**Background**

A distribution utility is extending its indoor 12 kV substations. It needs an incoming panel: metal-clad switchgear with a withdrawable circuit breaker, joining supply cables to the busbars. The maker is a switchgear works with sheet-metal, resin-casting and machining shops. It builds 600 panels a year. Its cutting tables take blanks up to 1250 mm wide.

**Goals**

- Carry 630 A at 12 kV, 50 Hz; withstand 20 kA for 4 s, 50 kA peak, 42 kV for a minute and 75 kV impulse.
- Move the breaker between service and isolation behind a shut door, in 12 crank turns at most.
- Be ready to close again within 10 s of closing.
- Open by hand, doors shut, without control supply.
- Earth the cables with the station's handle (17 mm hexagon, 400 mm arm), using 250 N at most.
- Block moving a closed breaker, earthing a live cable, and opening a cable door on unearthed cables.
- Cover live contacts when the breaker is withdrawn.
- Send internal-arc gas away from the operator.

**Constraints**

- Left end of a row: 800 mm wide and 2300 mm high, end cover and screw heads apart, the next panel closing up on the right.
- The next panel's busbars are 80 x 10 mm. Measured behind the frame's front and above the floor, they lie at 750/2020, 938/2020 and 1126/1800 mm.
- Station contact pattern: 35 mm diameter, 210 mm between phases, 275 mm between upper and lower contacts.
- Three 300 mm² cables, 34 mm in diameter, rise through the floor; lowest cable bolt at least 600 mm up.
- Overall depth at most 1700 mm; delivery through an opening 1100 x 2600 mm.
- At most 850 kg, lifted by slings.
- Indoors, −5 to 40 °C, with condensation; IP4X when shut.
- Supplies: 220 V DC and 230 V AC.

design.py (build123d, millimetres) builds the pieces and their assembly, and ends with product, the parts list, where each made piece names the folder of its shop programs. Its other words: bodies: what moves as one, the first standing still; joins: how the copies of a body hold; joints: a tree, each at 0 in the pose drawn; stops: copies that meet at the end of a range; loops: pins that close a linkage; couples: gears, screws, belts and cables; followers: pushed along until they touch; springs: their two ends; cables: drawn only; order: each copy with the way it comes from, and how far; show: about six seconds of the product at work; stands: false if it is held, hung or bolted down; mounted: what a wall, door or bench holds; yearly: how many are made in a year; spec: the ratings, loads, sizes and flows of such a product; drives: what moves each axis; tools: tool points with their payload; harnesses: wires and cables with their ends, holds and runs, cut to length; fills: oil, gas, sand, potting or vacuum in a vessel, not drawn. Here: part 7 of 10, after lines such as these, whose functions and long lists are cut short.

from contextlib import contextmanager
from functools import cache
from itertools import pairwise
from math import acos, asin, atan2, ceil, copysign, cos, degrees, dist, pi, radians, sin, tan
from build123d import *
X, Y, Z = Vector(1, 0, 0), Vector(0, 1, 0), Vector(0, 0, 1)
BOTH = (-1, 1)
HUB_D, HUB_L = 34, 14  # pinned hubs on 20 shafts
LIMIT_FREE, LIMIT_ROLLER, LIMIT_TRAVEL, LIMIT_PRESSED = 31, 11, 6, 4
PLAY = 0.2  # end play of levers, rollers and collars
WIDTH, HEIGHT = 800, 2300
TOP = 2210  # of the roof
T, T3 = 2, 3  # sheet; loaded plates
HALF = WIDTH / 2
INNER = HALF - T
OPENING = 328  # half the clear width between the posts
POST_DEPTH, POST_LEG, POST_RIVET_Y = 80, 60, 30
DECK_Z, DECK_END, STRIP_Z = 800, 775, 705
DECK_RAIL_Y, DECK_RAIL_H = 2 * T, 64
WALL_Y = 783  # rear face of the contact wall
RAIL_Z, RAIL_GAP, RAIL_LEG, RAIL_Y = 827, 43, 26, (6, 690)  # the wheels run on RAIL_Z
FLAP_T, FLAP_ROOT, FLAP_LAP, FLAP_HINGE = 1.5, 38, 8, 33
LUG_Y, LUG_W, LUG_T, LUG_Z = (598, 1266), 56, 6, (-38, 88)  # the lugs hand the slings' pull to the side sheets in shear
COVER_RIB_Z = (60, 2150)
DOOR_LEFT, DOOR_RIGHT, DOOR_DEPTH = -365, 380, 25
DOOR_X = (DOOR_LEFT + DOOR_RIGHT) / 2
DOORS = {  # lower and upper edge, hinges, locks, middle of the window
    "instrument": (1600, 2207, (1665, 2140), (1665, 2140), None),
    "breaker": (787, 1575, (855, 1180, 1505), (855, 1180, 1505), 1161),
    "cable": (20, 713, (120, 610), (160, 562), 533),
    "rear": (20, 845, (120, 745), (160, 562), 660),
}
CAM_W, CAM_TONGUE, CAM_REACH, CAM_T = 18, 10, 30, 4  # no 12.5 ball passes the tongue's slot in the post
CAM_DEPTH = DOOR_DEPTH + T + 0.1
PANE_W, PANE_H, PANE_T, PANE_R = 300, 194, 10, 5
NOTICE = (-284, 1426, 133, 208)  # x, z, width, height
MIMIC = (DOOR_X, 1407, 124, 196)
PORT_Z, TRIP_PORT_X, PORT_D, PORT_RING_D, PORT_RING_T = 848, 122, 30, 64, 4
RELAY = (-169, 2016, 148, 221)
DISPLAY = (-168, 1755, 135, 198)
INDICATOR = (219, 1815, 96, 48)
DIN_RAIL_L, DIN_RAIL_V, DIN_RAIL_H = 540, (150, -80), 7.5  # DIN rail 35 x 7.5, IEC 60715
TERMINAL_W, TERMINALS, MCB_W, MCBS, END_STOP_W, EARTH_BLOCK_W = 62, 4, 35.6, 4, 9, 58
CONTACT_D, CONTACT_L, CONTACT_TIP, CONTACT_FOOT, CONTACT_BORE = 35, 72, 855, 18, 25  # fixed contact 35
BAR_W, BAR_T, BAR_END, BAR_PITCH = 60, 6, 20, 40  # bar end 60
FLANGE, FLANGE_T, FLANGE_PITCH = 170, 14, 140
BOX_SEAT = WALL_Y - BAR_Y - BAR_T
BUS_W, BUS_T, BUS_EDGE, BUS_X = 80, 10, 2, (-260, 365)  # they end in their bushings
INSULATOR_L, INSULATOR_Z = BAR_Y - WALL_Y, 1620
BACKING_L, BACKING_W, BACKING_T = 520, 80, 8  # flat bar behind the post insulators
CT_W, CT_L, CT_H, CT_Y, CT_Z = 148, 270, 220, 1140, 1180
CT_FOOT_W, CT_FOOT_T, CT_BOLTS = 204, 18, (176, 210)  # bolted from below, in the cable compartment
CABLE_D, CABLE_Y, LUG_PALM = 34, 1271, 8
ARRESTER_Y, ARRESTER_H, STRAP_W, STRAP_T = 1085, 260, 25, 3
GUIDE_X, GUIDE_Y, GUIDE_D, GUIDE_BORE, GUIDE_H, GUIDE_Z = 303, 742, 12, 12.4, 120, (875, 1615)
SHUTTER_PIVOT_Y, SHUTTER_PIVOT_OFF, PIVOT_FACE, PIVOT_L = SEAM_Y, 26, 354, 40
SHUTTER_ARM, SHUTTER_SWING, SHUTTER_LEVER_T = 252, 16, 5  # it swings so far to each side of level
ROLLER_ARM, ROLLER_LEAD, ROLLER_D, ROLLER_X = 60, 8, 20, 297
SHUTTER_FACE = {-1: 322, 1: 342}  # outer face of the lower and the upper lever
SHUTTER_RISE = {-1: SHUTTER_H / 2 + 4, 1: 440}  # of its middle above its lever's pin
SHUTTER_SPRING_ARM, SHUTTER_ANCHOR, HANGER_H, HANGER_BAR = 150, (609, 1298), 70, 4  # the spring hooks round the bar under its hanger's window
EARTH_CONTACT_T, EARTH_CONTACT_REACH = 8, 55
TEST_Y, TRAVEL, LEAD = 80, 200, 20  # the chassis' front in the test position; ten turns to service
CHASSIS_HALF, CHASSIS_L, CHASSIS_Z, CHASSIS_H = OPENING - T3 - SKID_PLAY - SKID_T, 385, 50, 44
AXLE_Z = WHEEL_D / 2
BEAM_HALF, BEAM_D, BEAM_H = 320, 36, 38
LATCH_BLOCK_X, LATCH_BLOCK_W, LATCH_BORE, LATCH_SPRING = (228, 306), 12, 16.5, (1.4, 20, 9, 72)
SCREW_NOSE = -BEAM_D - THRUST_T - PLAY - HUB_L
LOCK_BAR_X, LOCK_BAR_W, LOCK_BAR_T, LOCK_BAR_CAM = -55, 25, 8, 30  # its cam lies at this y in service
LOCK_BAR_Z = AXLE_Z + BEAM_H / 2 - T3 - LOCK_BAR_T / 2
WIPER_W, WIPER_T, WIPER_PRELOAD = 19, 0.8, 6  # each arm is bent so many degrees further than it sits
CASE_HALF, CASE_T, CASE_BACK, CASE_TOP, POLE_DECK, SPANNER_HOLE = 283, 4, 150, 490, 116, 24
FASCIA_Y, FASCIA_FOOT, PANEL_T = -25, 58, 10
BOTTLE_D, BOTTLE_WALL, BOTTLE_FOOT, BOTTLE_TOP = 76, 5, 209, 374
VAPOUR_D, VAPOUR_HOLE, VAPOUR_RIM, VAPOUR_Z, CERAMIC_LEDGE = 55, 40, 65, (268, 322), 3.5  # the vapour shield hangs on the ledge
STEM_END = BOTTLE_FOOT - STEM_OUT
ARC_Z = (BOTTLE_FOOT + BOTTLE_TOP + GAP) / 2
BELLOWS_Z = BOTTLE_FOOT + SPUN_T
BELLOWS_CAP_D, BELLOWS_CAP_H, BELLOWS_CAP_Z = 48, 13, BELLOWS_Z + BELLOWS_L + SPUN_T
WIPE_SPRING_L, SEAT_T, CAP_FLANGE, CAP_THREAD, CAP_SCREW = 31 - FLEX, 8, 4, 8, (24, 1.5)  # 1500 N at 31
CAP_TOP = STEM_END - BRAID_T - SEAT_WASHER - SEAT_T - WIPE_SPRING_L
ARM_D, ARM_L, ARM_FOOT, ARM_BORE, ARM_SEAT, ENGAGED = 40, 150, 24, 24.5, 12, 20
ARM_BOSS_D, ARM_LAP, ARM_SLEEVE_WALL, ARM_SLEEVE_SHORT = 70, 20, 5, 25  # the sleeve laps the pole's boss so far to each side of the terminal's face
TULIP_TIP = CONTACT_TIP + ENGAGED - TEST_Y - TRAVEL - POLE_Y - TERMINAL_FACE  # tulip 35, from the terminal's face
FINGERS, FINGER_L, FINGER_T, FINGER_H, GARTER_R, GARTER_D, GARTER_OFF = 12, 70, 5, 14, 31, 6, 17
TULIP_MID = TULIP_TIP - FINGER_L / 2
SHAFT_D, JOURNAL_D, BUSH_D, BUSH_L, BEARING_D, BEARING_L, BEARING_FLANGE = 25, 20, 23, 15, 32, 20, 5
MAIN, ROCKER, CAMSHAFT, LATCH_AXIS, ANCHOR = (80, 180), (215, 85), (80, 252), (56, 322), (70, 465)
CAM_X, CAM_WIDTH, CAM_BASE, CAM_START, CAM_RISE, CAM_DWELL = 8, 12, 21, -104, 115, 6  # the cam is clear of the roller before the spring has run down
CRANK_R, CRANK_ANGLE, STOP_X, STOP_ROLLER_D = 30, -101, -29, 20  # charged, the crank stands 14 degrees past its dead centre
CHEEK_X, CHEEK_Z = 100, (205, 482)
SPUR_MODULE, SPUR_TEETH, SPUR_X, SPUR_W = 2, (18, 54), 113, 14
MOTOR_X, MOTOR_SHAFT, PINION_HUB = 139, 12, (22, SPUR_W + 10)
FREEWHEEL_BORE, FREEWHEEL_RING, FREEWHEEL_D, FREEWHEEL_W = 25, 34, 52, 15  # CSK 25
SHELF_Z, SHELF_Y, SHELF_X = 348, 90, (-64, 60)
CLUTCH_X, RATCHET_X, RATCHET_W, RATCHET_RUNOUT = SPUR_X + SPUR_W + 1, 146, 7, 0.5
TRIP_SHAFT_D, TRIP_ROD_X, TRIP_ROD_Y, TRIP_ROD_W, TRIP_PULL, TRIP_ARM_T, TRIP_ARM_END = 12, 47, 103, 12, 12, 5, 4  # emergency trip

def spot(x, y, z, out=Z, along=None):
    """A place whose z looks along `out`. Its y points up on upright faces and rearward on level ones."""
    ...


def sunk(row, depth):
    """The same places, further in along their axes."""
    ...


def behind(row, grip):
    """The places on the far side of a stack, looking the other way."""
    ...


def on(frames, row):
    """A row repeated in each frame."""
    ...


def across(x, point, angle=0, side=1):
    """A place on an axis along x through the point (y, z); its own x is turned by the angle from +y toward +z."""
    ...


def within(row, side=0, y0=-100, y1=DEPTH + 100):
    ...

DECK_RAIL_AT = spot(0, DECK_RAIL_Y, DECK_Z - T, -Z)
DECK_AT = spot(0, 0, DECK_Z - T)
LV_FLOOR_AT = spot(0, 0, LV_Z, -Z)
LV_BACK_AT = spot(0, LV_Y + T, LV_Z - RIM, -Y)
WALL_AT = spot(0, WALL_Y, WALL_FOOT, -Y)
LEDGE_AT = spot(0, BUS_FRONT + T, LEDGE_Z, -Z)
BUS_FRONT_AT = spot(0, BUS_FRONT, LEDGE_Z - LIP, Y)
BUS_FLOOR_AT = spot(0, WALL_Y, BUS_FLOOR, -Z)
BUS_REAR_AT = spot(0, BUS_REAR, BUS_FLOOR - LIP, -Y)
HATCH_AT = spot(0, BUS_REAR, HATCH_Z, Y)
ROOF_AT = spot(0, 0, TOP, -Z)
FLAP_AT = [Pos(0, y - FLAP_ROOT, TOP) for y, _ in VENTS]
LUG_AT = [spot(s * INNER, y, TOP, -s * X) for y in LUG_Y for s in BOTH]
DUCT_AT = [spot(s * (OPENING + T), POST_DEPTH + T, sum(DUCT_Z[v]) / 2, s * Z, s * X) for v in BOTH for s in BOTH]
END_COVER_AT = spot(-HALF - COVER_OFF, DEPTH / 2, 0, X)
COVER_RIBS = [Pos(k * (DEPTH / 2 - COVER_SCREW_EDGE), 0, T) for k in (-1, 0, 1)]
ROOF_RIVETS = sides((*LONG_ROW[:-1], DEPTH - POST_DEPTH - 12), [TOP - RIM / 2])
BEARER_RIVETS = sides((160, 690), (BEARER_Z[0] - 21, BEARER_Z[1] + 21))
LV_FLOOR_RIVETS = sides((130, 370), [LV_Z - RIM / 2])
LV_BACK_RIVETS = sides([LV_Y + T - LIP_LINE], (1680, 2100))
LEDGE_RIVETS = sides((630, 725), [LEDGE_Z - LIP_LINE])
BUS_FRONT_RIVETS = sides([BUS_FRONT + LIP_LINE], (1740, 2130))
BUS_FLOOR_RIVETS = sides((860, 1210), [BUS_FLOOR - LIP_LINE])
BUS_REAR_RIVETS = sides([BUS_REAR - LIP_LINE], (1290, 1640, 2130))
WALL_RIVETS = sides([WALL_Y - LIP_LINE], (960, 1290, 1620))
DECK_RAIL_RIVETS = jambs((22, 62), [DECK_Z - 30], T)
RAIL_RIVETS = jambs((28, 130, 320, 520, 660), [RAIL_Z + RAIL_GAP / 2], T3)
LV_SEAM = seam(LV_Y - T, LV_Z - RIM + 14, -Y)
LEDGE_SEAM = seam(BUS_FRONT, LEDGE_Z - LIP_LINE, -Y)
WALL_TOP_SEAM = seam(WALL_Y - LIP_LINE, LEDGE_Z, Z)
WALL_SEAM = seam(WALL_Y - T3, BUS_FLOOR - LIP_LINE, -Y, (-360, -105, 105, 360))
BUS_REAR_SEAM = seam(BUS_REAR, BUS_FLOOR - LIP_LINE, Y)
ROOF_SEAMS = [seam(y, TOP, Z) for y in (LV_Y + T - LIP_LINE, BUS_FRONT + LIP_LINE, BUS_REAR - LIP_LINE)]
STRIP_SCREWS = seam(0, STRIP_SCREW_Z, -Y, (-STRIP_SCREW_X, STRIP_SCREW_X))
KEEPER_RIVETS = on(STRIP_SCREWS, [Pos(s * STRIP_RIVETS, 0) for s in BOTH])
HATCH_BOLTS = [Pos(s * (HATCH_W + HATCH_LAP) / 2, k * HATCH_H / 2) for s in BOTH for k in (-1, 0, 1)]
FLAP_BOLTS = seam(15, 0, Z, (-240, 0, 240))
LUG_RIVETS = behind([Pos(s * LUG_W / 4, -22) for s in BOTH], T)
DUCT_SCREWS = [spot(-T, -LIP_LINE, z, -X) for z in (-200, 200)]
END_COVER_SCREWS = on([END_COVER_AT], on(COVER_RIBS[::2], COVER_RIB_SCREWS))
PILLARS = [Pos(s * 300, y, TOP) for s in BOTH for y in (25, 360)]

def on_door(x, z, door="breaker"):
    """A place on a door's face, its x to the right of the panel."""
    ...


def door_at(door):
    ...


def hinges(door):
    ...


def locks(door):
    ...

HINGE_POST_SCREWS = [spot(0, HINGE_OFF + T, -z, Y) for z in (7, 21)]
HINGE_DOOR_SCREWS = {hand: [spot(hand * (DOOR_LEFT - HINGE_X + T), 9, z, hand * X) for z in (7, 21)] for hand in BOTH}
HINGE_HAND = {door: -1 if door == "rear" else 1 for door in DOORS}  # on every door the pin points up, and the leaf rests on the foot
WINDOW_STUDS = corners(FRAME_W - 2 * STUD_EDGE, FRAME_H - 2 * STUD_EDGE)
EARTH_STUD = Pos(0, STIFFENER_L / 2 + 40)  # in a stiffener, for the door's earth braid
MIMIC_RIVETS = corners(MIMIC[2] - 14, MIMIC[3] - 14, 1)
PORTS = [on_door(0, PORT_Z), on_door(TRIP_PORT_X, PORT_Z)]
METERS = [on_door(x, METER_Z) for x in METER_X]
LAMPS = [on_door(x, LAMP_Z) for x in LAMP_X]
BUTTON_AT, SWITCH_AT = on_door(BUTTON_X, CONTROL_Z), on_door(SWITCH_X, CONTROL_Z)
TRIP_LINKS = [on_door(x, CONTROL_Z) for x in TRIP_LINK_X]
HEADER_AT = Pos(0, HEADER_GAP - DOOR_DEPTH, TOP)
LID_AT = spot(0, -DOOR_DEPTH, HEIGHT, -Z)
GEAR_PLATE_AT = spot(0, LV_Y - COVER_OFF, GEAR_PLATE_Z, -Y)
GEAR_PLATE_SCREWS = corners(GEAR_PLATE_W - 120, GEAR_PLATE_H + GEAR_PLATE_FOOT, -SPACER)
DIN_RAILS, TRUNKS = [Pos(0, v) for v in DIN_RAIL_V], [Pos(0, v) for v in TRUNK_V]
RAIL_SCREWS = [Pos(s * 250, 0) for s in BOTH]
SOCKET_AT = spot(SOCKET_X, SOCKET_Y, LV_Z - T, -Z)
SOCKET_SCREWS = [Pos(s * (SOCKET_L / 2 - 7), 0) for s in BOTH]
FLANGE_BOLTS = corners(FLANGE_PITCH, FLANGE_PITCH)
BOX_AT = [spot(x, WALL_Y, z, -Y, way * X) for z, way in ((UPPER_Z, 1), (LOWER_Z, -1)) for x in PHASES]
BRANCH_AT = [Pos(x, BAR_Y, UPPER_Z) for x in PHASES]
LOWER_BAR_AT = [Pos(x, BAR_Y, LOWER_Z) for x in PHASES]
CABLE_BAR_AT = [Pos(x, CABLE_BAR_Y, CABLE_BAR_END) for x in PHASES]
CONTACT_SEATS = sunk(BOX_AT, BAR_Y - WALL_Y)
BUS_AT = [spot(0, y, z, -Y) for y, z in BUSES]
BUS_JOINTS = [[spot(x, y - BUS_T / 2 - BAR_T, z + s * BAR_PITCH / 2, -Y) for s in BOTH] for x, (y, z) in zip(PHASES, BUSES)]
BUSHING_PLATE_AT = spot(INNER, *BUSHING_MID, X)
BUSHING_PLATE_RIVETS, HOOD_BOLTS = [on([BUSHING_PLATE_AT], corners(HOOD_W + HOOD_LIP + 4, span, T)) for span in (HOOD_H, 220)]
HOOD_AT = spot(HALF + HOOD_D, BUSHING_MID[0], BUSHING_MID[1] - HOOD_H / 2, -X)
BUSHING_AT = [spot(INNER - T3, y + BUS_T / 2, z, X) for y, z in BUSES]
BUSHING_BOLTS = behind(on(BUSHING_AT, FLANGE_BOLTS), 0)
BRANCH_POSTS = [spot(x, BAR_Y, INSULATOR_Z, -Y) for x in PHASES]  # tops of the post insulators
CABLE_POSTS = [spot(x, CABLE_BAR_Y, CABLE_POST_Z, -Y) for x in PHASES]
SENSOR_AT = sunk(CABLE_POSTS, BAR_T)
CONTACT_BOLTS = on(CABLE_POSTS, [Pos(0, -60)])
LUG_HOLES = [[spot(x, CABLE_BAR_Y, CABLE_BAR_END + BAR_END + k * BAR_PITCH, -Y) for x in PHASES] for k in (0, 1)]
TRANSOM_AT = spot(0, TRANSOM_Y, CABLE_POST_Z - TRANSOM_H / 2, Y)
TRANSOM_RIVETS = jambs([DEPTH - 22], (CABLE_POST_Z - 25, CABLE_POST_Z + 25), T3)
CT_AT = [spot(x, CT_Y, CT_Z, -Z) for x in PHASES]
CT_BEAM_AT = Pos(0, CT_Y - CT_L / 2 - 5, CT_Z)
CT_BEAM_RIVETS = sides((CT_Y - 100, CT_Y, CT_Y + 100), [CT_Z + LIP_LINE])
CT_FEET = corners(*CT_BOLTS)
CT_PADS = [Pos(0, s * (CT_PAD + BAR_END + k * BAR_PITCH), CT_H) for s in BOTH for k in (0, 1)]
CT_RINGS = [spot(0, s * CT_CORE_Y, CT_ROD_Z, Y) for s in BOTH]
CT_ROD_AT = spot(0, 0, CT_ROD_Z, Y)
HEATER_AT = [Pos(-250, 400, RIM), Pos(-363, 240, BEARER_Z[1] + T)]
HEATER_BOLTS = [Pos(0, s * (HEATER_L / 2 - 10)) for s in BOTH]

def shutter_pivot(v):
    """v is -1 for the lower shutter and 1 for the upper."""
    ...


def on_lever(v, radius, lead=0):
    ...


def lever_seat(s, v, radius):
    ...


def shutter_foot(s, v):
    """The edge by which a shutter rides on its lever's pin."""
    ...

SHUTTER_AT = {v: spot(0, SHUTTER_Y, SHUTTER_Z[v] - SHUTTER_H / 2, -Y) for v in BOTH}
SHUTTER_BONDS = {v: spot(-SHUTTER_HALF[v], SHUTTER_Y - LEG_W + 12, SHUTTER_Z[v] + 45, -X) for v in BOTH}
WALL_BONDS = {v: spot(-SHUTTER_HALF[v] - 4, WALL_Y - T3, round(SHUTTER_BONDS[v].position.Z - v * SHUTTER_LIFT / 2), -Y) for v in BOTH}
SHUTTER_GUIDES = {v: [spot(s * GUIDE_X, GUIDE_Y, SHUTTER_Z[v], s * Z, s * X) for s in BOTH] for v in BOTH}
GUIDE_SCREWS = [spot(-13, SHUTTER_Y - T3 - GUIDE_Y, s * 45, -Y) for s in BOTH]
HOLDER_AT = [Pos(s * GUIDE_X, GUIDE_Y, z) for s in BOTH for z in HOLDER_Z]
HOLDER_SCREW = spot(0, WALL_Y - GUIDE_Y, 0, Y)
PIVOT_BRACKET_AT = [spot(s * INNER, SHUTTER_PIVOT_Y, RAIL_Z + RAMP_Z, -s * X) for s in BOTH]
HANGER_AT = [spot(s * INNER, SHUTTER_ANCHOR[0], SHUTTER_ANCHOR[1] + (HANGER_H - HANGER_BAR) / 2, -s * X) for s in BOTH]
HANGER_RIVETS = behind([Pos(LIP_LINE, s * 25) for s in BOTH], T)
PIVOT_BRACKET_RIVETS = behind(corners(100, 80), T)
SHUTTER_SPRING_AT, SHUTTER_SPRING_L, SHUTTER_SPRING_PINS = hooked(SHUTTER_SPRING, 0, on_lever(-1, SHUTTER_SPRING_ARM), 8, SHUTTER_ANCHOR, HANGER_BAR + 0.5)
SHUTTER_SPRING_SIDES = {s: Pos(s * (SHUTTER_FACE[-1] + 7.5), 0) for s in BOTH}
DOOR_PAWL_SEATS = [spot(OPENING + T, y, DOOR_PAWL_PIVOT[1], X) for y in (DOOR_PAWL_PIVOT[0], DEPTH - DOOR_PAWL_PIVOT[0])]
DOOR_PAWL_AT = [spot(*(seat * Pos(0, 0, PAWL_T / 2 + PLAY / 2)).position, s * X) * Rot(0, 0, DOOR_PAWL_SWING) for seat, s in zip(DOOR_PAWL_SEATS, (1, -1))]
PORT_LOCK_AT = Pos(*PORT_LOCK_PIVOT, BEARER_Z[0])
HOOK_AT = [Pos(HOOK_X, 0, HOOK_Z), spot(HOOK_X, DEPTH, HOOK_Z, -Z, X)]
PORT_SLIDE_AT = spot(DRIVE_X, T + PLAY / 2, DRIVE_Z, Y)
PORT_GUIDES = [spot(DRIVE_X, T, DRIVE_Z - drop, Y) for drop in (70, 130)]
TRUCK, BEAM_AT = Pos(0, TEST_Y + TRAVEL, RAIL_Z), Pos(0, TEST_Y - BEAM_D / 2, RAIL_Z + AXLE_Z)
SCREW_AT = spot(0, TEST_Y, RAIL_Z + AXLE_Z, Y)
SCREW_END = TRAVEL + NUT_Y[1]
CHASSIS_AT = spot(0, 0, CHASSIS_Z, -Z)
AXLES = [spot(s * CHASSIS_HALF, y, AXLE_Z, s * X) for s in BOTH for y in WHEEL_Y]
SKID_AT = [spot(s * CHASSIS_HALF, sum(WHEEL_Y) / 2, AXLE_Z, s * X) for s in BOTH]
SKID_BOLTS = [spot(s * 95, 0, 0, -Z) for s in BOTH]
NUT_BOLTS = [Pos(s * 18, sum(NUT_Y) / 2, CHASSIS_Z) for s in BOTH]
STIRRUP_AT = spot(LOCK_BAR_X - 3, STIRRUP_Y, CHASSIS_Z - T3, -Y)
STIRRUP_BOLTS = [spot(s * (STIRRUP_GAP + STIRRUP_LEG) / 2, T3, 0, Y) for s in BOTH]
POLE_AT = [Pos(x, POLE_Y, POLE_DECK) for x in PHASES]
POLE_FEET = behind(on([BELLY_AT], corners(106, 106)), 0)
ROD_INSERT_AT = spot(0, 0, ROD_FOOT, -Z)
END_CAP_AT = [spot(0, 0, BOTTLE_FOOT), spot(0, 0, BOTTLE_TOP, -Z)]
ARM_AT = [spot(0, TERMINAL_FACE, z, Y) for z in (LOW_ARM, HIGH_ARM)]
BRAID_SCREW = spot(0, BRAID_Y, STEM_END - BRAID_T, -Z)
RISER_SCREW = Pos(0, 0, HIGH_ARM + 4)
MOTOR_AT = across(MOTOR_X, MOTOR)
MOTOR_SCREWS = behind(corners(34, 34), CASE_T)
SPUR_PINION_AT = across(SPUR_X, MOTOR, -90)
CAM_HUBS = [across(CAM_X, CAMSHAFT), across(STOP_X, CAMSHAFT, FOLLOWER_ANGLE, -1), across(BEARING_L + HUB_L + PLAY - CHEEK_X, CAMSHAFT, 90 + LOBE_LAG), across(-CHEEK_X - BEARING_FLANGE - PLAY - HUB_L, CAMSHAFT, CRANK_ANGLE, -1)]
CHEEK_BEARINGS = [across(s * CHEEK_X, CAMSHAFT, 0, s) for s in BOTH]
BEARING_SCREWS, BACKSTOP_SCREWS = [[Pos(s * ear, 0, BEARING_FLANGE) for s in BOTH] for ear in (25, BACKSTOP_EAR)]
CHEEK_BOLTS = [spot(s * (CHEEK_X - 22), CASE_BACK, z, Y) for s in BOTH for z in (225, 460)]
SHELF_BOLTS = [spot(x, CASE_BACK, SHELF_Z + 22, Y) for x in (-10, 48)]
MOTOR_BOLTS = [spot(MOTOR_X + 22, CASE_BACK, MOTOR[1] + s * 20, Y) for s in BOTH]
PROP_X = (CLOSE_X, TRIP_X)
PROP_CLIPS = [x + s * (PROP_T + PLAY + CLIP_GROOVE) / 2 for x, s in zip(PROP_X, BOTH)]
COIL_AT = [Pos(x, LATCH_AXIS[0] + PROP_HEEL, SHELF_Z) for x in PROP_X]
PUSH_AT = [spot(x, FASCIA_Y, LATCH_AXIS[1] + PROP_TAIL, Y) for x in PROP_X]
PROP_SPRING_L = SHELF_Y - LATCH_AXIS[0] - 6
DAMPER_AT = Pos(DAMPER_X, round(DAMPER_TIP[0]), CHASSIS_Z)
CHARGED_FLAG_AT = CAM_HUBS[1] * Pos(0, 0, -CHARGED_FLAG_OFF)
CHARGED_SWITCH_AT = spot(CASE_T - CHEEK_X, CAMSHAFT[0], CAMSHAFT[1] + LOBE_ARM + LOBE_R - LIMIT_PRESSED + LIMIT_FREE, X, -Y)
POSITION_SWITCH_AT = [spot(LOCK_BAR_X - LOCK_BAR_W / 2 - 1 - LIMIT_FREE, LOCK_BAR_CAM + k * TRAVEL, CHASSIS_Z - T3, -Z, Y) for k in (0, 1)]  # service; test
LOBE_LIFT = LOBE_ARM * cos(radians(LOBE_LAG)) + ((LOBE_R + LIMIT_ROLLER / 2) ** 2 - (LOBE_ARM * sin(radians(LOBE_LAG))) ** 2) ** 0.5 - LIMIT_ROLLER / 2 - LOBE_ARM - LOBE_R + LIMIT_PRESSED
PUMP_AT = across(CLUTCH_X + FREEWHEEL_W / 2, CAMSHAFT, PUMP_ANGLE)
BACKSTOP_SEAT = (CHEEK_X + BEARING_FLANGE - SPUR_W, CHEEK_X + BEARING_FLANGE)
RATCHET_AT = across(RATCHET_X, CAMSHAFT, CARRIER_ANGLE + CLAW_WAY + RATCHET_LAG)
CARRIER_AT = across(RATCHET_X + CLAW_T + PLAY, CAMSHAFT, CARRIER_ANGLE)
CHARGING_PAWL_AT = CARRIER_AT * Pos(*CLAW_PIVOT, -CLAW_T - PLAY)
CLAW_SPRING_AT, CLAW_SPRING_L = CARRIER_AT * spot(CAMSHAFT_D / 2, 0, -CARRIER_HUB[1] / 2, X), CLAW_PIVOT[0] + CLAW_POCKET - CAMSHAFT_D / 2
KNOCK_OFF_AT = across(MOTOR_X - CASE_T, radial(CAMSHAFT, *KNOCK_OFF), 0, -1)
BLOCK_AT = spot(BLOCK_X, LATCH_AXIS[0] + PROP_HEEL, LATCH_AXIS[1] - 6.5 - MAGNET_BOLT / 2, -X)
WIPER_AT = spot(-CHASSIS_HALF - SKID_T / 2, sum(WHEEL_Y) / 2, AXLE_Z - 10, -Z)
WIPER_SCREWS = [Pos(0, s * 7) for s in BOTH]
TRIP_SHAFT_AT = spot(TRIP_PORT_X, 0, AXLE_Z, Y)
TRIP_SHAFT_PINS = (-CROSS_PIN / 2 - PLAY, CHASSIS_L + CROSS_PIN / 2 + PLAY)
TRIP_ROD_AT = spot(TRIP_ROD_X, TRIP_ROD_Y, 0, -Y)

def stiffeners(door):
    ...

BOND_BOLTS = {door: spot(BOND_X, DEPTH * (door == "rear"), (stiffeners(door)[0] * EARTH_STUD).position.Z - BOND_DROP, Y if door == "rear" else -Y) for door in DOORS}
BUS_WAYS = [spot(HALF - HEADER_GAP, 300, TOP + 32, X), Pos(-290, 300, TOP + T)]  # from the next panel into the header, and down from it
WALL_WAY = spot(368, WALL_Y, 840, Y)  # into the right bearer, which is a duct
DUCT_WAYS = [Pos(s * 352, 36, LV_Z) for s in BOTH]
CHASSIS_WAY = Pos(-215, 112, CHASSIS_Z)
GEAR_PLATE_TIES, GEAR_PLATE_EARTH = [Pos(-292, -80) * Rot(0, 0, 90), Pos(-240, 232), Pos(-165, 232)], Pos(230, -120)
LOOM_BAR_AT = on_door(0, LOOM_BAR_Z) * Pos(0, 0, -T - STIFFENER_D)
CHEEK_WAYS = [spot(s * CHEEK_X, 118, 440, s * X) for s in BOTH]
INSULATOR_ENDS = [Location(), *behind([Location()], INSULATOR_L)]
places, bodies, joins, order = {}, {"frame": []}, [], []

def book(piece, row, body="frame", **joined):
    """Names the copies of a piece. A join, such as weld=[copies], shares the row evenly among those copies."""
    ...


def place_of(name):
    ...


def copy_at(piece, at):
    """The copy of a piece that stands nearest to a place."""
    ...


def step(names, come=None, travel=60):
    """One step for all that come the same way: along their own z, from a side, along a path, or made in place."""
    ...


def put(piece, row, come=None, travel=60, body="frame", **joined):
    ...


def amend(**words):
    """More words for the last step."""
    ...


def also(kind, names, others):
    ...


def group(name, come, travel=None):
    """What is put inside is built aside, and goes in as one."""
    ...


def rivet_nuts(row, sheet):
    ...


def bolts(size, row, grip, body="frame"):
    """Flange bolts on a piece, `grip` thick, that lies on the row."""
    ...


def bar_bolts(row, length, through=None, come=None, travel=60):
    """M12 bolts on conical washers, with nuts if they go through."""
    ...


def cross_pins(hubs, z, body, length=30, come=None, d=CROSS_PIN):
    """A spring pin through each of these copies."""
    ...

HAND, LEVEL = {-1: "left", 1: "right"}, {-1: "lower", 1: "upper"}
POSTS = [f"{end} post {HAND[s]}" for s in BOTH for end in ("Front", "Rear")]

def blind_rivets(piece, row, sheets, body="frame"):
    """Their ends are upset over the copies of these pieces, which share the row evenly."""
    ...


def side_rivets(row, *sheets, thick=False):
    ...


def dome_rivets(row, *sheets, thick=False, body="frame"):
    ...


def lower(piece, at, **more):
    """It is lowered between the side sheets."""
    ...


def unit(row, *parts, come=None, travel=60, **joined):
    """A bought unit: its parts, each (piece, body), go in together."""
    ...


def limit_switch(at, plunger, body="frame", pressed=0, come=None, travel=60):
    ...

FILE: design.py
def fit_door_pawls():
    lower("Door pawl", DOOR_PAWL_AT, body=["cable door pawl", "rear door pawl"])
    put("Shoulder screw 10x12", DOOR_PAWL_SEATS, [30 * X, HEIGHT * Z])
    put("Flange nut M8", behind(DOOR_PAWL_SEATS, T))


def fit_port_slide():
    lower("Port slide", PORT_SLIDE_AT, body="port slide")
    put("Cover knob", behind([PORT_SLIDE_AT * Pos(0, -5)], 0), body="port slide")
    put("Pivot screw 2", PORT_GUIDES, travel=15)
    put("Flange nut M6", behind(PORT_GUIDES, T))


def fit_rails():
    rivet_nuts(sunk(STRIP_SCREWS, DECK_RAIL_Y), put("Deck rail", DECK_RAIL_AT, -Y, 120))
    dome_rivets(DECK_RAIL_RIVETS, *POSTS[::2])
    put("Bearer left", Pos(-INNER, 0, 0), X, 100)
    with group("right bearer", [(POST_DEPTH + 5) * Y, -100 * X]):
        put("Bearer right", Pos(INNER, 0, 0))
        put("Port lock", PORT_LOCK_AT, X, 100, "port lock")
    for s in BOTH:
        put(f"Rail {HAND[s]}", Pos(s * OPENING, RAIL_Y[0], RAIL_Z - T3), -s * X)
    side_rivets(BEARER_RIVETS, "Bearer left", "Bearer right")
    side_rivets(within(RAIL_RIVETS, y0=POST_DEPTH), "Bearer left", "Bearer right", thick=True)
    side_rivets(within(RAIL_RIVETS, y1=POST_DEPTH), *POSTS[::2], thick=True)
    put("Heater", HEATER_AT[1])
    bolts("M6x16", on(HEATER_AT[1:], HEATER_BOLTS), T)


def fit_duct_cover(piece, at):
    """It comes in through the breaker's doorway."""
    inward = -copysign(1, at.position.X) * X
    put(piece, at, [40 * Y, 150 * inward, (sum(DOORS["breaker"][:2]) / 2 - at.position.Z) * Z, -250 * Y])
    put("Button screw M6x12", on([at], DUCT_SCREWS), [100 * inward, 60 * Y])


def fit_ducts():
    fit_duct_cover("Lower duct cover left", DUCT_AT[0])
    for at in DUCT_AT[2:]:
        fit_duct_cover("Duct cover", at)


def cast(piece, at, inserts, body="frame", come=None):
    """Resin is poured round its inserts."""
    also("overmould", put(piece, at, come, body=body) * len(inserts), inserts)


def fit_insulators(piece, tops, come, *cast_in):
    for k, top in enumerate(tops):
        with group(f"{piece.lower()} {k + 1}", come, 60):
            cast(piece, top, [put(more, top)[0] for more in cast_in] + put("Insert M12", on([top], INSULATOR_ENDS)))


def fit_transformers():
    """Each slides in from the rear, and comes out the same way."""
    for k, at in enumerate(CT_AT):
        with group(f"current transformer {k + 1}", Y, 480):
            cores = put("Transformer core", on([at], CT_RINGS), Z)
            windings = put("Transformer winding", on([at], CT_RINGS), "wound", glue=cores)
            rod = put("Transformer rod", at * CT_ROD_AT, travel=CT_L)
            ends = [put("Transformer terminal", end, Plane(end).y_dir, solder=rod)[0] for end in (at, at * Rot(0, 0, 180))]  # silver brazed by torch with the windings shielded, not soft soldered
            cast("Transformer body", at, cores + windings + rod + ends + put("Secondary block", at, Z))
        bolts("M8x25", on([at], CT_FEET), CT_FOOT_T)
    pads = sunk(on(CT_AT, CT_PADS), -BAR_T)
    for row in (within(pads, y1=CT_Y), within(pads, y0=CT_Y)):
        bar_bolts(row, 25, come=[-30 * Z, 80 * X, 420 * Y])


def fit_fixed_contacts(seats):
    put("Fixed contact", seats, travel=220)
    put("Cap screw M12x45", sunk(seats, -CONTACT_FOOT), travel=240)


def fit_contact_wall():
    lower("Transformer beam", CT_BEAM_AT)
    side_rivets(CT_BEAM_RIVETS, "Transformer beam", thick=True)
    with group("contact wall", [130 * Z, -130 * Y, HEIGHT * Z]):
        flanges = on(BOX_AT, FLANGE_BOLTS)
        put("Grommet 32x3", WALL_WAY, snap=put("Contact wall", WALL_AT))
        for k, at in enumerate(BOX_AT):
            with group(f"contact box {k + 1}", Y, 520):
                cast("Contact box", at, put("Insert M12", at * Pos(0, 0, BOX_SEAT)))
        bolts("M8x20", behind(flanges, 0), FLANGE_T)
        fit_insulators("Post insulator", behind(BRANCH_POSTS, 0), Y)
        put("Insulator backing", spot(0, WALL_Y - T3, INSULATOR_Z, -Y))
        bar_bolts(sunk(BRANCH_POSTS, -INSULATOR_L - T3 - BACKING_T), 40)
        put("Lower bar", LOWER_BAR_AT, -Z, 350)
        fit_fixed_contacts(CONTACT_SEATS[3:])
        for s in BOTH:
            with group(f"{HAND[s]} shutter rod", -Y, 60):
                put("Guide rod", Pos(s * GUIDE_X, GUIDE_Y, GUIDE_Z[0]))
                holders = within(HOLDER_AT, s)
                for v, inner, outer in ((-1, holders[1], holders[0]), (1, holders[2], holders[3])):
                    put("Rod holder", inner, v * Z, HALF)
                    put("Shutter guide", within(SHUTTER_GUIDES[v], s), v * Z, HALF, f"{LEVEL[v]} shutter")
                    put("Rod holder", outer, v * Z)
                put("Set screw M5x5", on(holders[3:], [spot(GUIDE_D / 2 + 5, 0, 0, X)]))
        bolts("M6x16", on(HOLDER_AT, [HOLDER_SCREW]), 0)
        for v in BOTH:
            body = f"{LEVEL[v]} shutter"
            with group(body, -Y, 60):
                plate = put(body.capitalize(), SHUTTER_AT[v], body=body)
                if v > 0:
                    put("Shutter leg", [shutter_foot(-1, v), shutter_foot(1, v) * Pos(0, SHUTTER_RISE[v]) * Rot(0, 0, 180)], body=body, weld=plate)
                put("Shutter backing", SHUTTER_AT[v], Y, body=body, glue=plate)
            put("Pan screw M5x16", on(SHUTTER_GUIDES[v], GUIDE_SCREWS), body=body)
            put("Pan screw M5x10", SHUTTER_BONDS[v], travel=12, body=body)
            bolts("M6x16", [WALL_BONDS[v]], 0)
        put("Busbar floor", BUS_FLOOR_AT, Y, 520)
        dome_rivets(WALL_SEAM, "Busbar floor", thick=True)
    side_rivets(WALL_RIVETS, "Contact wall", thick=True)
    side_rivets(BUS_FLOOR_RIVETS, "Busbar floor")
    fit_transformers()


def fit_shutter_levers():
    for s in BOTH:
        with group(f"{HAND[s]} shutter levers", [-60 * Y, -150 * s * X]):
            put("Pivot bracket", PIVOT_BRACKET_AT[s > 0])
            for v in (1, -1):
                body, pivot = f"{LEVEL[v]} {HAND[s]} lever", [spot(s * PIVOT_FACE, *shutter_pivot(v), -s * X)]
                seat = [spot(s * (SHUTTER_FACE[v] - SHUTTER_LEVER_T), *on_lever(v, ROLLER_ARM, ROLLER_LEAD), -s * X)]
                hub = put("Lever hub", sunk(pivot, -PLAY), body=body)
                put("Shutter lever", across(s * (SHUTTER_FACE[v] - SHUTTER_LEVER_T / 2), shutter_pivot(v), v * SHUTTER_SWING, -v), -s * X, body=body, weld=hub)
                put("Shoulder screw 10x40", pivot)
                put("Flange nut M8", behind(pivot, T3))
                put("Long roller" if v > 0 else "Short roller", sunk(seat, -PLAY), body=f"{LEVEL[v]} {HAND[s]} roller")
                put("Shoulder screw 10x40" if v > 0 else "Shoulder screw 10x20", seat, body=body)
        with group(f"{HAND[s]} spring hanger", [25 * Z, -100 * s * X]):
            put("Spring hanger", HANGER_AT[s > 0])
            put("Shutter spring", SHUTTER_SPRING_SIDES[s] * SHUTTER_SPRING_AT, [5.5 * Z, -30 * Y])
        put("Pivot screw 10", lever_seat(s, -1, SHUTTER_SPRING_ARM), [20 * s * X, 40 * Y + 50 * Z, -100 * s * X], body=body)
        for v in BOTH:
            put("Pivot screw 5", lever_seat(s, v, SHUTTER_ARM), travel=40, body=f"{LEVEL[v]} {HAND[s]} lever")
    side_rivets(on(PIVOT_BRACKET_AT, PIVOT_BRACKET_RIVETS), "Pivot bracket", thick=True)
    side_rivets(on(HANGER_AT, HANGER_RIVETS), "Spring hanger", thick=True)


def fit_cable_side():
    with group("cable bars", Z, HEIGHT):
        put("Transom", TRANSOM_AT)
        fit_insulators("Sensing insulator", SENSOR_AT, -Y, "Capacitor rod")
        bar_bolts(behind(SENSOR_AT, INSULATOR_L + T3), 30)
        put("Cable bar", CABLE_BAR_AT, -Y)
        put("Earthing contact", CABLE_BAR_AT, -Y)
        bar_bolts(sunk(CABLE_POSTS, -EARTH_CONTACT_T), 40)
        bar_bolts(sunk(CONTACT_BOLTS, -EARTH_CONTACT_T), 40, EARTH_CONTACT_T + BAR_T)
    dome_rivets(TRANSOM_RIVETS, *POSTS[1::2], thick=True)
    bar_bolts(sunk(LUG_HOLES[0], -STRAP_T), 40, STRAP_T + BAR_T + LUG_PALM, travel=140)
    bar_bolts(LUG_HOLES[1], 40, BAR_T + LUG_PALM, travel=140)


def fit_busbars():
    lower("Busbar ledge", LEDGE_AT)
    with group("wall bushings", [-120 * X, HEIGHT * Z]):
        put("Bushing plate", BUSHING_PLATE_AT)
        put("Wall bushing", BUSHING_AT, -X, 120)
        bolts("M8x20", BUSHING_BOLTS, FLANGE_T)
    side_rivets(BUSHING_PLATE_RIVETS, "Bushing plate", thick=True)
    for k, at in enumerate(BRANCH_AT):
        lower(f"Branch bar L{k + 1}", at)
    bar_bolts(behind(BRANCH_POSTS, BAR_T), 30)
    fit_fixed_contacts(CONTACT_SEATS[:3])
    put("Busbar front wall", BUS_FRONT_AT, -Y)
    lower("Busbar rear wall", BUS_REAR_AT)
    side_rivets(LEDGE_RIVETS, "Busbar ledge")
    side_rivets(BUS_FRONT_RIVETS, "Busbar front wall")
    side_rivets(BUS_REAR_RIVETS, "Busbar rear wall")
    dome_rivets(WALL_TOP_SEAM, "Contact wall", thick=True)
    dome_rivets(LEDGE_SEAM + BUS_REAR_SEAM, "Busbar ledge", "Busbar floor")
    for k, at in enumerate(BUS_AT):
        put(f"Busbar L{k + 1}", at, X, WIDTH)
    bar_bolts(sum(BUS_JOINTS, []), 40, BAR_T + BUS_T)
    put("Busbar hood", HOOD_AT, X, 120)
    bolts("M8x16", HOOD_BOLTS, T)
    put("Busbar cover", HATCH_AT, travel=200)
    bolts("M6x16", on([HATCH_AT], HATCH_BOLTS), T)


def rail_row(rail, start, *lots):
    """Devices side by side on a DIN rail, from an end stop on."""
    for piece, width, count in (("End stop", END_STOP_W, 1), *lots):
        names = book(piece, on([place_of(rail)], [Pos(start + (k + 0.5) * width, 0, DIN_RAIL_H) for k in range(count)]), snap=rail)
        step(names[::2])
        step(names[1::2])
        start += count * width


def fit_instrument_compartment():
    floor = lower("Instrument floor", LV_FLOOR_AT)
    for piece, way in zip(("Grommet 20x2", "Grommet 25x2"), DUCT_WAYS):
        lower(piece, way, snap=floor)
    bolts("M6x16", [BOND_BOLTS["instrument"]], 0)
    with group("gear plate", Z, 700):
        put("Instrument back", LV_BACK_AT)
        put("Gear plate", GEAR_PLATE_AT)
        put("Button screw M6x12", on([GEAR_PLATE_AT], GEAR_PLATE_SCREWS))
        top, bottom = put("DIN rail", on([GEAR_PLATE_AT], DIN_RAILS))
        put("Trunking", on([GEAR_PLATE_AT], TRUNKS))
        put("Pan screw M5x10", on([GEAR_PLATE_AT], on(sunk(DIN_RAILS, -1) + sunk(TRUNKS, -T), RAIL_SCREWS)))
        bolts("M6x16", [GEAR_PLATE_AT * GEAR_PLATE_EARTH], 0)
        rail_row(top, -230, ("Miniature breaker", MCB_W, MCBS), ("Thermostat", MCB_W, 1), ("End stop", END_STOP_W, 1))
        rail_row(bottom, -110, ("Terminal block", TERMINAL_W, TERMINALS), ("Earth block", EARTH_BLOCK_W, 1))
    side_rivets(LV_FLOOR_RIVETS + LV_BACK_RIVETS, "Instrument floor", "Instrument back")
    dome_rivets(LV_SEAM, "Instrument back")
    put("Control socket", SOCKET_AT)
    put("Pan screw M5x10", on(sunk([SOCKET_AT], -4), SOCKET_SCREWS))


def fit_roof():
    put("Roof", ROOF_AT, Z)
    side_rivets(ROOF_RIVETS, "Roof")
    side_rivets(sum(ROOF_SEAMS, []), "Instrument back", "Busbar front wall", "Busbar rear wall")
    put("Small flap", FLAP_AT[::2])
    put("Large flap", FLAP_AT[1])
    bolts("M6x16", on(FLAP_AT, FLAP_BOLTS), FLAP_T)
    for k, y in enumerate(LUG_Y):
        with group(f"lifting beam {k + 1}", Z, 60):
            put("Lifting lug", LUG_AT[2 * k : 2 * k + 2], Z, 140, weld=put("Lifting beam", spot(0, y, TOP, -Y)))
    blind_rivets("Flush rivet 6.4x14", on(LUG_AT, LUG_RIVETS), ["Lifting lug"])
    put("Grommet 20x2", BUS_WAYS, snap=put("Header", HEADER_AT))
    put("Lid pillar", sunk(PILLARS, -T), travel=100)
    put("Header lid", LID_AT, Z)
    put("Button screw M6x12", sunk(PILLARS, TOP - HEIGHT))


def fit_end_cover():
    with group("end cover", -X, 60):
        halves = put("End cover front", END_COVER_AT) + put("End cover rear", END_COVER_AT)
        front, middle, rear = put("Cover rib", on([END_COVER_AT * Pos(0, COVER_RIB_Z[0])], COVER_RIBS))
        also("weld", [front, middle, middle, rear], halves)
    put("Button screw M6x35", END_COVER_SCREWS, travel=40)


def fit_deck():
    with group("deck", [9 * Z, -(DECK_END + 2 * DOOR_DEPTH) * Y]):
        put("Deck", DECK_AT)
        put("Screw keeper", sunk(STRIP_SCREWS, T), Y)
        dome_rivets(KEEPER_RIVETS, "Screw keeper")
    put("Strip screw", STRIP_SCREWS)


def fit_instruments(leaf, body):
    snap_in = lambda row, piece, trim: unit(row, (piece, body), (trim, body), travel=200, snap=leaf)
    snap_in(on_door(*RELAY[:2]), "Protection relay", "Relay screen")
    snap_in(on_door(*DISPLAY[:2]), "State display", "State display face")
    snap_in(on_door(*INDICATOR[:2]), "Voltage indicator", "Indicator key")
    meters = snap_in(METERS, "Ammeter", "Ammeter dial")
    also("glue", [name.replace("-", " dial-") for name in meters], meters)
    put("Trip link", TRIP_LINKS, body=body, snap=leaf)
    for colour, at in zip(("Yellow", "Green", "Red"), LAMPS):
        put(f"{colour} lamp", at, body=body)
    unit(BUTTON_AT, ("Reset button", body), ("Reset button cap", "reset button"))
    unit(SWITCH_AT, ("Control switch", body), ("Control switch knob", "control switch"), travel=80)
    put("Panel nut", behind([*LAMPS, BUTTON_AT, SWITCH_AT], T), travel=80, body=body)


def lock_names(door):
    return [f"{door} lock {k + 1}" for k in range(len(DOORS[door][3]))]


def fit_door(door):
    (_, z1, _, _, window), body = DOORS[door], f"{door} door"
    out = Plane(on_door(0, 0, door)).z_dir
    with group(body, out, 250):
        leaf = put(body.capitalize(), door_at(door), body=body)
        ribs = stiffeners(door)
        with group(f"{door} earth stud", -out, 60):
            put("Clinch stud", ribs[0] * EARTH_STUD, out, body=body, press=put("Door stiffener", ribs[0], body=body, weld=leaf))
            put("Flange nut M5", ribs[0] * EARTH_STUD * Pos(0, 0, T), body=body)
        put("Door stiffener", ribs[1], body=body, weld=leaf)
        if window:
            pane = sunk([on_door(DOOR_X, window, door)], T)
            put("Clinch stud", behind(on(pane, WINDOW_STUDS), -T), out, body=body, press=leaf)
            put("Window frame", sunk(pane, -T), body=body, weld=leaf)
            put("Window gasket", pane, -out, body=body)
            put("Window pane", pane, -out, body=body)
            put("Window retainer", sunk(pane, PANE_T), -out, body=body)
            put("Flange nut M5", behind(on(pane, WINDOW_STUDS), PANE_T + T), body=body)
        if door == "instrument":
            also("weld", put("Loom bar", LOOM_BAR_AT, -out, body=body) * 2, [copy_at("Door stiffener", rib) for rib in ribs])
            fit_instruments(leaf, body)
        elif door == "breaker":
            put("Name plate", on_door(DOOR_X, z1), body=body, glue=leaf)
            put("Port ring", PORTS[0], body=body, weld=leaf)
            put("Port plug", [PORTS[0] * Pos(0, 0, PORT_RING_T), PORTS[1]], body=["racking port plug", "trip port plug"])
            put("Notice plate", on_door(*NOTICE[:2]), body=body, glue=leaf)
            put("Mimic plate", on_door(*MIMIC[:2]), body=body)
            put("Plate rivet", on([on_door(*MIMIC[:2])], MIMIC_RIVETS), body=body, stake=leaf)
        else:
            put("Door hook", HOOK_AT[door == "rear"], -out, body=body, weld=leaf)
        unit(locks(door), ("Lock housing", body), ("Lock insert", lock_names(door)))
        put("Panel nut", behind(locks(door), T), body=body)
        hinge = "Rear hinge" if door == "rear" else "Hinge"
        unit(hinges(door), (f"{hinge} leaf", body), (f"{hinge} foot", "frame"), come=-X)
        put("Pan screw M5x10", on(hinges(door), HINGE_DOOR_SCREWS[HINGE_HAND[door]]), travel=15, body=body)
    put("Pan screw M5x10", on(hinges(door), HINGE_POST_SCREWS), travel=15)
    put("Lock cam", sunk(locks(door), CAM_DEPTH), [-90 * out, HEIGHT * Z] if door in ("cable", "rear") else -out, 8, lock_names(door))  # cams and their screws go on with the door swung open
    put("Button screw M6x12", behind(locks(door), CAM_DEPTH + CAM_T), travel=20, body=lock_names(door))

def aboard(piece, row, come=None, travel=60, body="truck", **joined):
    """As put, in the truck's own coordinates."""
    return put(piece, on([TRUCK], [row] if isinstance(row, Location) else row), come, travel, body, **joined)


def fit_chassis():
    aboard("Grommet 20x3", CHASSIS_WAY, snap=aboard("Chassis", CHASSIS_AT))
    aboard("Buffer", Pos(0, CHASSIS_L, AXLE_Z), Y, weld="Chassis-1")
    aboard("Wheel", AXLES, body=[f"wheel {k + 1}" for k in range(len(AXLES))])
    aboard("Shoulder screw 10x16", AXLES)
    aboard("Flange nut M8", behind(AXLES, T3))
    aboard("Skid", SKID_AT)
    aboard("Bolt M8x20", sunk(on(SKID_AT, SKID_BOLTS), -T3))
    aboard("Earth wiper", WIPER_AT)
    aboard("Pan screw M5x10", sunk(on([WIPER_AT], WIPER_SCREWS), -WIPER_T))
    with group("racking gear", -Z, 60):
        beam = put("Crossbeam", BEAM_AT, body="crossbeam")
        put("Screw block", BEAM_AT, Y, body="crossbeam", weld=beam)
        put("Crossbeam plate", BEAM_AT * Pos(0, 0, BEAM_H / 2), body="crossbeam", weld=beam)
        put("Latch block", [BEAM_AT * Pos(s * x, 0) for s in BOTH for x in LATCH_BLOCK_X], Y, body="crossbeam", weld=beam)
        put("Lock bar", BEAM_AT * Pos(LOCK_BAR_X, 0, LOCK_BAR_Z - AXLE_Z), Y, body="crossbeam", weld=beam)
        put("Thrust washer", sunk([SCREW_AT], T3) + behind([SCREW_AT], BEAM_D + PLAY), body="racking screw")
        put("Racking screw", SCREW_AT, travel=80, body="racking screw")
        cross_pins(put("Screw collar", SCREW_AT * Pos(0, 0, SCREW_NOSE + HUB_L), -Y, body="racking screw"), -HUB_L / 2, "racking screw", 24)
        aboard("Racking nut", Location(), Y, 2 * LEAD)
        amend(lead=-LEAD, at=SCREW_AT.position)
        put("End washer", sunk([SCREW_AT], -SCREW_END), body="racking screw")
        bolts("M8x16", sunk([SCREW_AT], -SCREW_END), T3, "racking screw")
    aboard("Lock stirrup", STIRRUP_AT, -Z)
    aboard("Bolt M8x20", NUT_BOLTS + on([STIRRUP_AT], STIRRUP_BOLTS))
    for at, name, pressed in zip(POSITION_SWITCH_AT, ("service", "test"), (LIMIT_PRESSED, 0)):
        limit_switch(TRUCK * at, f"{name} switch", "truck", pressed)
    unit(TRUCK * DAMPER_AT, ("Damper", "truck"), ("Damper rod", "damper"))
    aboard("Bolt M8x16", behind([DAMPER_AT], T3))


def fit_emergency_trip():
    body = "emergency trip"
    arm = aboard("Trip arm", TRIP_SHAFT_AT * Pos(0, 0, TRIP_ROD_Y), X, 20, body)
    shaft = aboard("Trip shaft", TRIP_SHAFT_AT, travel=CHASSIS_L + 40, body=body, weld=arm)
    for z in TRIP_SHAFT_PINS:
        cross_pins(shaft, z, body, 18, -Z)


def fit_interrupter(k, stem):
    """Stacked from below with rings of filler, and brazed shut in the vacuum furnace. Gives the copies that lie outside."""
    pole = POLE_AT[k]
    with group(f"interrupter {k + 1}", Z, 60):
        foot = aboard("End cap", pole * END_CAP_AT[0])
        aboard("Bellows", pole * Pos(0, 0, BELLOWS_Z), braze=foot)
        hood = aboard("Bellows cap", pole * spot(0, 0, BELLOWS_CAP_Z, -Z), Z, body=stem)
        moving = aboard("Moving stem", pole, travel=100, body=stem, braze=hood)
        envelope = aboard("Ceramic envelope", pole, travel=100, braze=foot)
        aboard("Vapour shield", pole * Pos(0, 0, VAPOUR_Z[0]), travel=100, braze=envelope)
        aboard("Moving arc contact", pole * Pos(0, 0, ARC_Z), travel=100, body=stem, braze=moving)
        tip = aboard("Fixed arc contact", pole * spot(0, 0, ARC_Z, -Z), Z, 100)
        top = aboard("End cap", pole * END_CAP_AT[1], Z, braze=envelope)
        fixed = aboard("Fixed stem", pole, travel=100, braze=top)
        also("braze", tip, fixed)
    return foot + envelope + top + fixed


def fit_pole(k):
    pole, rod, stem = POLE_AT[k], f"push rod {k + 1}", f"moving contact {k + 1}"
    with group(f"pole {k + 1}", Z, 80):
        bottle = fit_interrupter(k, stem)
        cast_in = aboard("Upper terminal", pole * ARM_AT[1], Z)
        aboard("Cap screw M10x40", pole * RISER_SCREW)
        cast_in += aboard("Lower terminal", pole * ARM_AT[0]) + aboard("Insert M10", on([pole], POLE_FEET))
        cast("Pole shell", TRUCK * pole, bottle + cast_in, "truck", "poured")
        aboard("Stem guide", pole * Pos(0, 0, BOTTLE_FOOT), -Z, 250, glue=bottle[0])
        aboard("Flexible link", pole * Pos(0, 0, STEM_END), -Z, 200)
        aboard("Cap screw M8x20", pole * BRAID_SCREW, travel=200)
        with group(f"contact spring {k + 1}", -Z, 220):  # pin, cap and eye are set with thread locker
            aboard("Stem pin", pole, body=stem)
            aboard("Rod cap", pole, travel=100, body=rod)
            aboard("Contact spring", pole * Pos(0, 0, CAP_TOP), travel=100, body=rod)
            aboard("Spring seat", pole * Pos(0, 0, CAP_TOP + WIPE_SPRING_L), body=stem)
            aboard("Conical washer M10", pole * Pos(0, 0, CAP_TOP + WIPE_SPRING_L + SEAT_T), body=stem)
        with group(rod, -Z, 150):
            cast("Push rod", TRUCK * pole, aboard("Rod cup", pole, body=rod) + aboard("Insert M10", pole * ROD_INSERT_AT, body=rod), rod)
        aboard("Rod eye", pole, -Z, body=rod)
    for at in on([pole], ARM_AT):
        stub = aboard("Contact arm", at)
        aboard("Cap screw M12x45", at * Pos(0, 0, ARM_FOOT), travel=200)
        aboard("Tulip cage", at, press=stub)
        ring = on([at], [Rot(0, 0, 360 / FINGERS * n) * spot(0, 0, TULIP_MID, -X, Z) for n in range(FINGERS)])
        fingers = [aboard("Tulip finger", finger, Plane(finger).y_dir, 30)[0] for finger in ring]
        also("linked", 2 * fingers, aboard("Garter spring", [at * Pos(0, 0, TULIP_MID + s * GARTER_OFF) for s in BOTH], "threaded"))  # through the fingers' eyes
        aboard("Arm sleeve", at, travel=TULIP_TIP + 2 * ARM_LAP, glue=f"Pole shell-{k + 1}")  # bedded in silicone, which seals the lap


def shaft_weldment(body, piece, axis, come, arms):
    """Arms (piece, x, angle) are slid on from the nearer end and welded."""
    with group(body, come, 250):
        shaft = aboard(piece, across(0, axis), body=body)
        for piece, x, angle in sorted(arms, key=lambda arm: abs(arm[1])):
            aboard(piece, across(x, axis, angle), X if x > 0 else -X, CASE_HALF, body, weld=shaft)


def fit_bearings(row):
    for at in row:
        with group(f"bearing {len(places.get('Bearing bush', ())) + 1}", Plane(at).z_dir, 40):
            aboard("Bearing bush", sunk([at], BEARING_L), press=aboard("Bearing flange", at))
    aboard("Button screw M6x12", on(row, BEARING_SCREWS), travel=15)


def one_way_bearing(at, outer, inner, housing, seat):
    """Both rings, each (piece, body), are press fits."""
    unit(TRUCK * at, outer, inner, press=housing)
    also("press", bodies[inner[1]][-1:], seat)


def fit_charging_clutch():
    body, gear = "charging gear", across(SPUR_X, CAMSHAFT)
    with group("ratchet sleeve", X, 80):
        sleeve = aboard("Ratchet sleeve", RATCHET_AT, body=body)
        with group("charging lever", -X, 45):
            eye = aboard("Charging lever", PUMP_AT, body="charging lever")
            one_way_bearing(across(CLUTCH_X, CAMSHAFT), ("Lever bearing", "charging lever"), ("Lever inner ring", body), eye, sleeve)
        clutch = aboard("Freewheel", sunk([gear], (FREEWHEEL_W - SPUR_W) / 2), -X, body=body, press=sleeve)
        aboard("Charging gear", gear, -X, body=body, press=clutch)
    with group("pawl carrier", X, 40):
        carrier = aboard("Pawl carrier", CARRIER_AT, body="camshaft")
        aboard("Charging pawl spring", CLAW_SPRING_AT, body="camshaft")
        aboard("Charging pawl", CHARGING_PAWL_AT, Plane(CLAW_SPRING_AT).z_dir, body="charging pawl")
        aboard("Pawl pin", behind([CHARGING_PAWL_AT], PLAY), body="camshaft", press=carrier)
    cross_pins(carrier, CAM_WIDTH / 2, "camshaft")


def fit_spring_drive():
    with group("spring drive", -Y, 200):
        camshaft = aboard("Camshaft", across(0, CAMSHAFT), body="camshaft")
        slide_on = lambda piece, at: aboard(piece, at, -X, 160, "camshaft")
        hubs, charged = slide_on("Closing cam", CAM_HUBS[0]), slide_on("Charged flag", CHARGED_FLAG_AT)
        hubs += slide_on("Crank", CAM_HUBS[1]) + slide_on("Camshaft collar", CAM_HUBS[2])
        cross_pins(hubs[::2], -HUB_L / 2, "camshaft")
        roller = [CAM_HUBS[1] * Pos(CRANK_R, 0, CAM_WIDTH)]
        aboard("Stop roller", sunk(roller, -PLAY), travel=100, body="camshaft")
        aboard("Shoulder screw 12x20", roller, travel=120, body="camshaft")
        with group("latches", Z, 200):
            pivot = aboard("Latch shaft", across(0, LATCH_AXIS))
            for s, name, x, groove in zip(BOTH, ("closing latch", "trip latch"), PROP_X, PROP_CLIPS):
                aboard(name.capitalize(), across(x, LATCH_AXIS), s * X, CHEEK_X, name)
                aboard("Circlip 14", across(groove - 0.5, LATCH_AXIS), s * X, CHEEK_X, snap=pivot)
        with group("left cheek", -X, 100):
            aboard("Grommet 20x4", CHEEK_WAYS[0], snap=aboard("Cheek left", Location()))
            unit(TRUCK * BLOCK_AT, ("Closing magnet", "truck"), ("Closing bolt", "closing magnet"))
            aboard("Thin nut M12", behind([BLOCK_AT], CASE_T))
            limit_switch(TRUCK * CHARGED_SWITCH_AT, "charged switch", "truck", LOBE_LIFT, X)
        aboard("Grommet 20x4", CHEEK_WAYS[1], snap=aboard("Cheek right", Location(), X))
        also("press", ["Cheek left-1"], pivot)
        fit_bearings(CHEEK_BEARINGS[:1])
        with group("backstop", X, 90):
            seat = aboard("Backstop flange", CHEEK_BEARINGS[1])
            one_way_bearing(across(BACKSTOP_SEAT[0], CAMSHAFT), ("One-way bearing", "truck"), ("One-way inner ring", "camshaft"), seat, camshaft)
        aboard("Button screw M6x12", on(CHEEK_BEARINGS[1:], BACKSTOP_SCREWS), travel=15)
        cross_pins(hubs[1:2], -HUB_L / 2, "camshaft", 40)
        also("press", bodies["camshaft"][-1:], charged)
        cross_pins(aboard("Crank", CAM_HUBS[3], body="camshaft"), -HUB_L / 2, "camshaft")
        fit_charging_clutch()
    aboard("Bolt M8x16", CHEEK_BOLTS)
    aboard("Trip rod", TRIP_ROD_AT, [4 * X, 12 * Z, 20 * Y, 8 * X, -CASE_TOP * Z], body="trip rod")
    with group("release coils", [40 * Z, -200 * Y]):
        aboard("Coil shelf", Location())
        unit(on([TRUCK], COIL_AT), ("Release coil", "truck"), ("Coil plunger", ["closing coil", "trip coil"]))
        aboard("Thin nut M12", behind(COIL_AT, T3))
    aboard("Bolt M6x16", SHELF_BOLTS)
    aboard("Latch return spring", sunk(PUSH_AT, FASCIA_Y + PROP_SPRING_L - SHELF_Y), Z)
    with group("charging motor", Z, 30):
        aboard("Pawl pin", KNOCK_OFF_AT, press=aboard("Motor bracket", MOTOR_AT))
        step(book("Charging motor", TRUCK * MOTOR_AT, "truck") + book("Motor shaft", TRUCK * SPUR_PINION_AT, "charging motor"))
        aboard("Pan screw M5x10", on([MOTOR_AT], MOTOR_SCREWS))
        aboard("Motor pinion", SPUR_PINION_AT, -X, body="charging motor")
        aboard("Set screw M5x5", SPUR_PINION_AT * spot(0, -PINION_HUB[0] / 2, SPUR_W + 4.5, -Y), body="charging motor")
    aboard("Bolt M8x16", MOTOR_BOLTS)
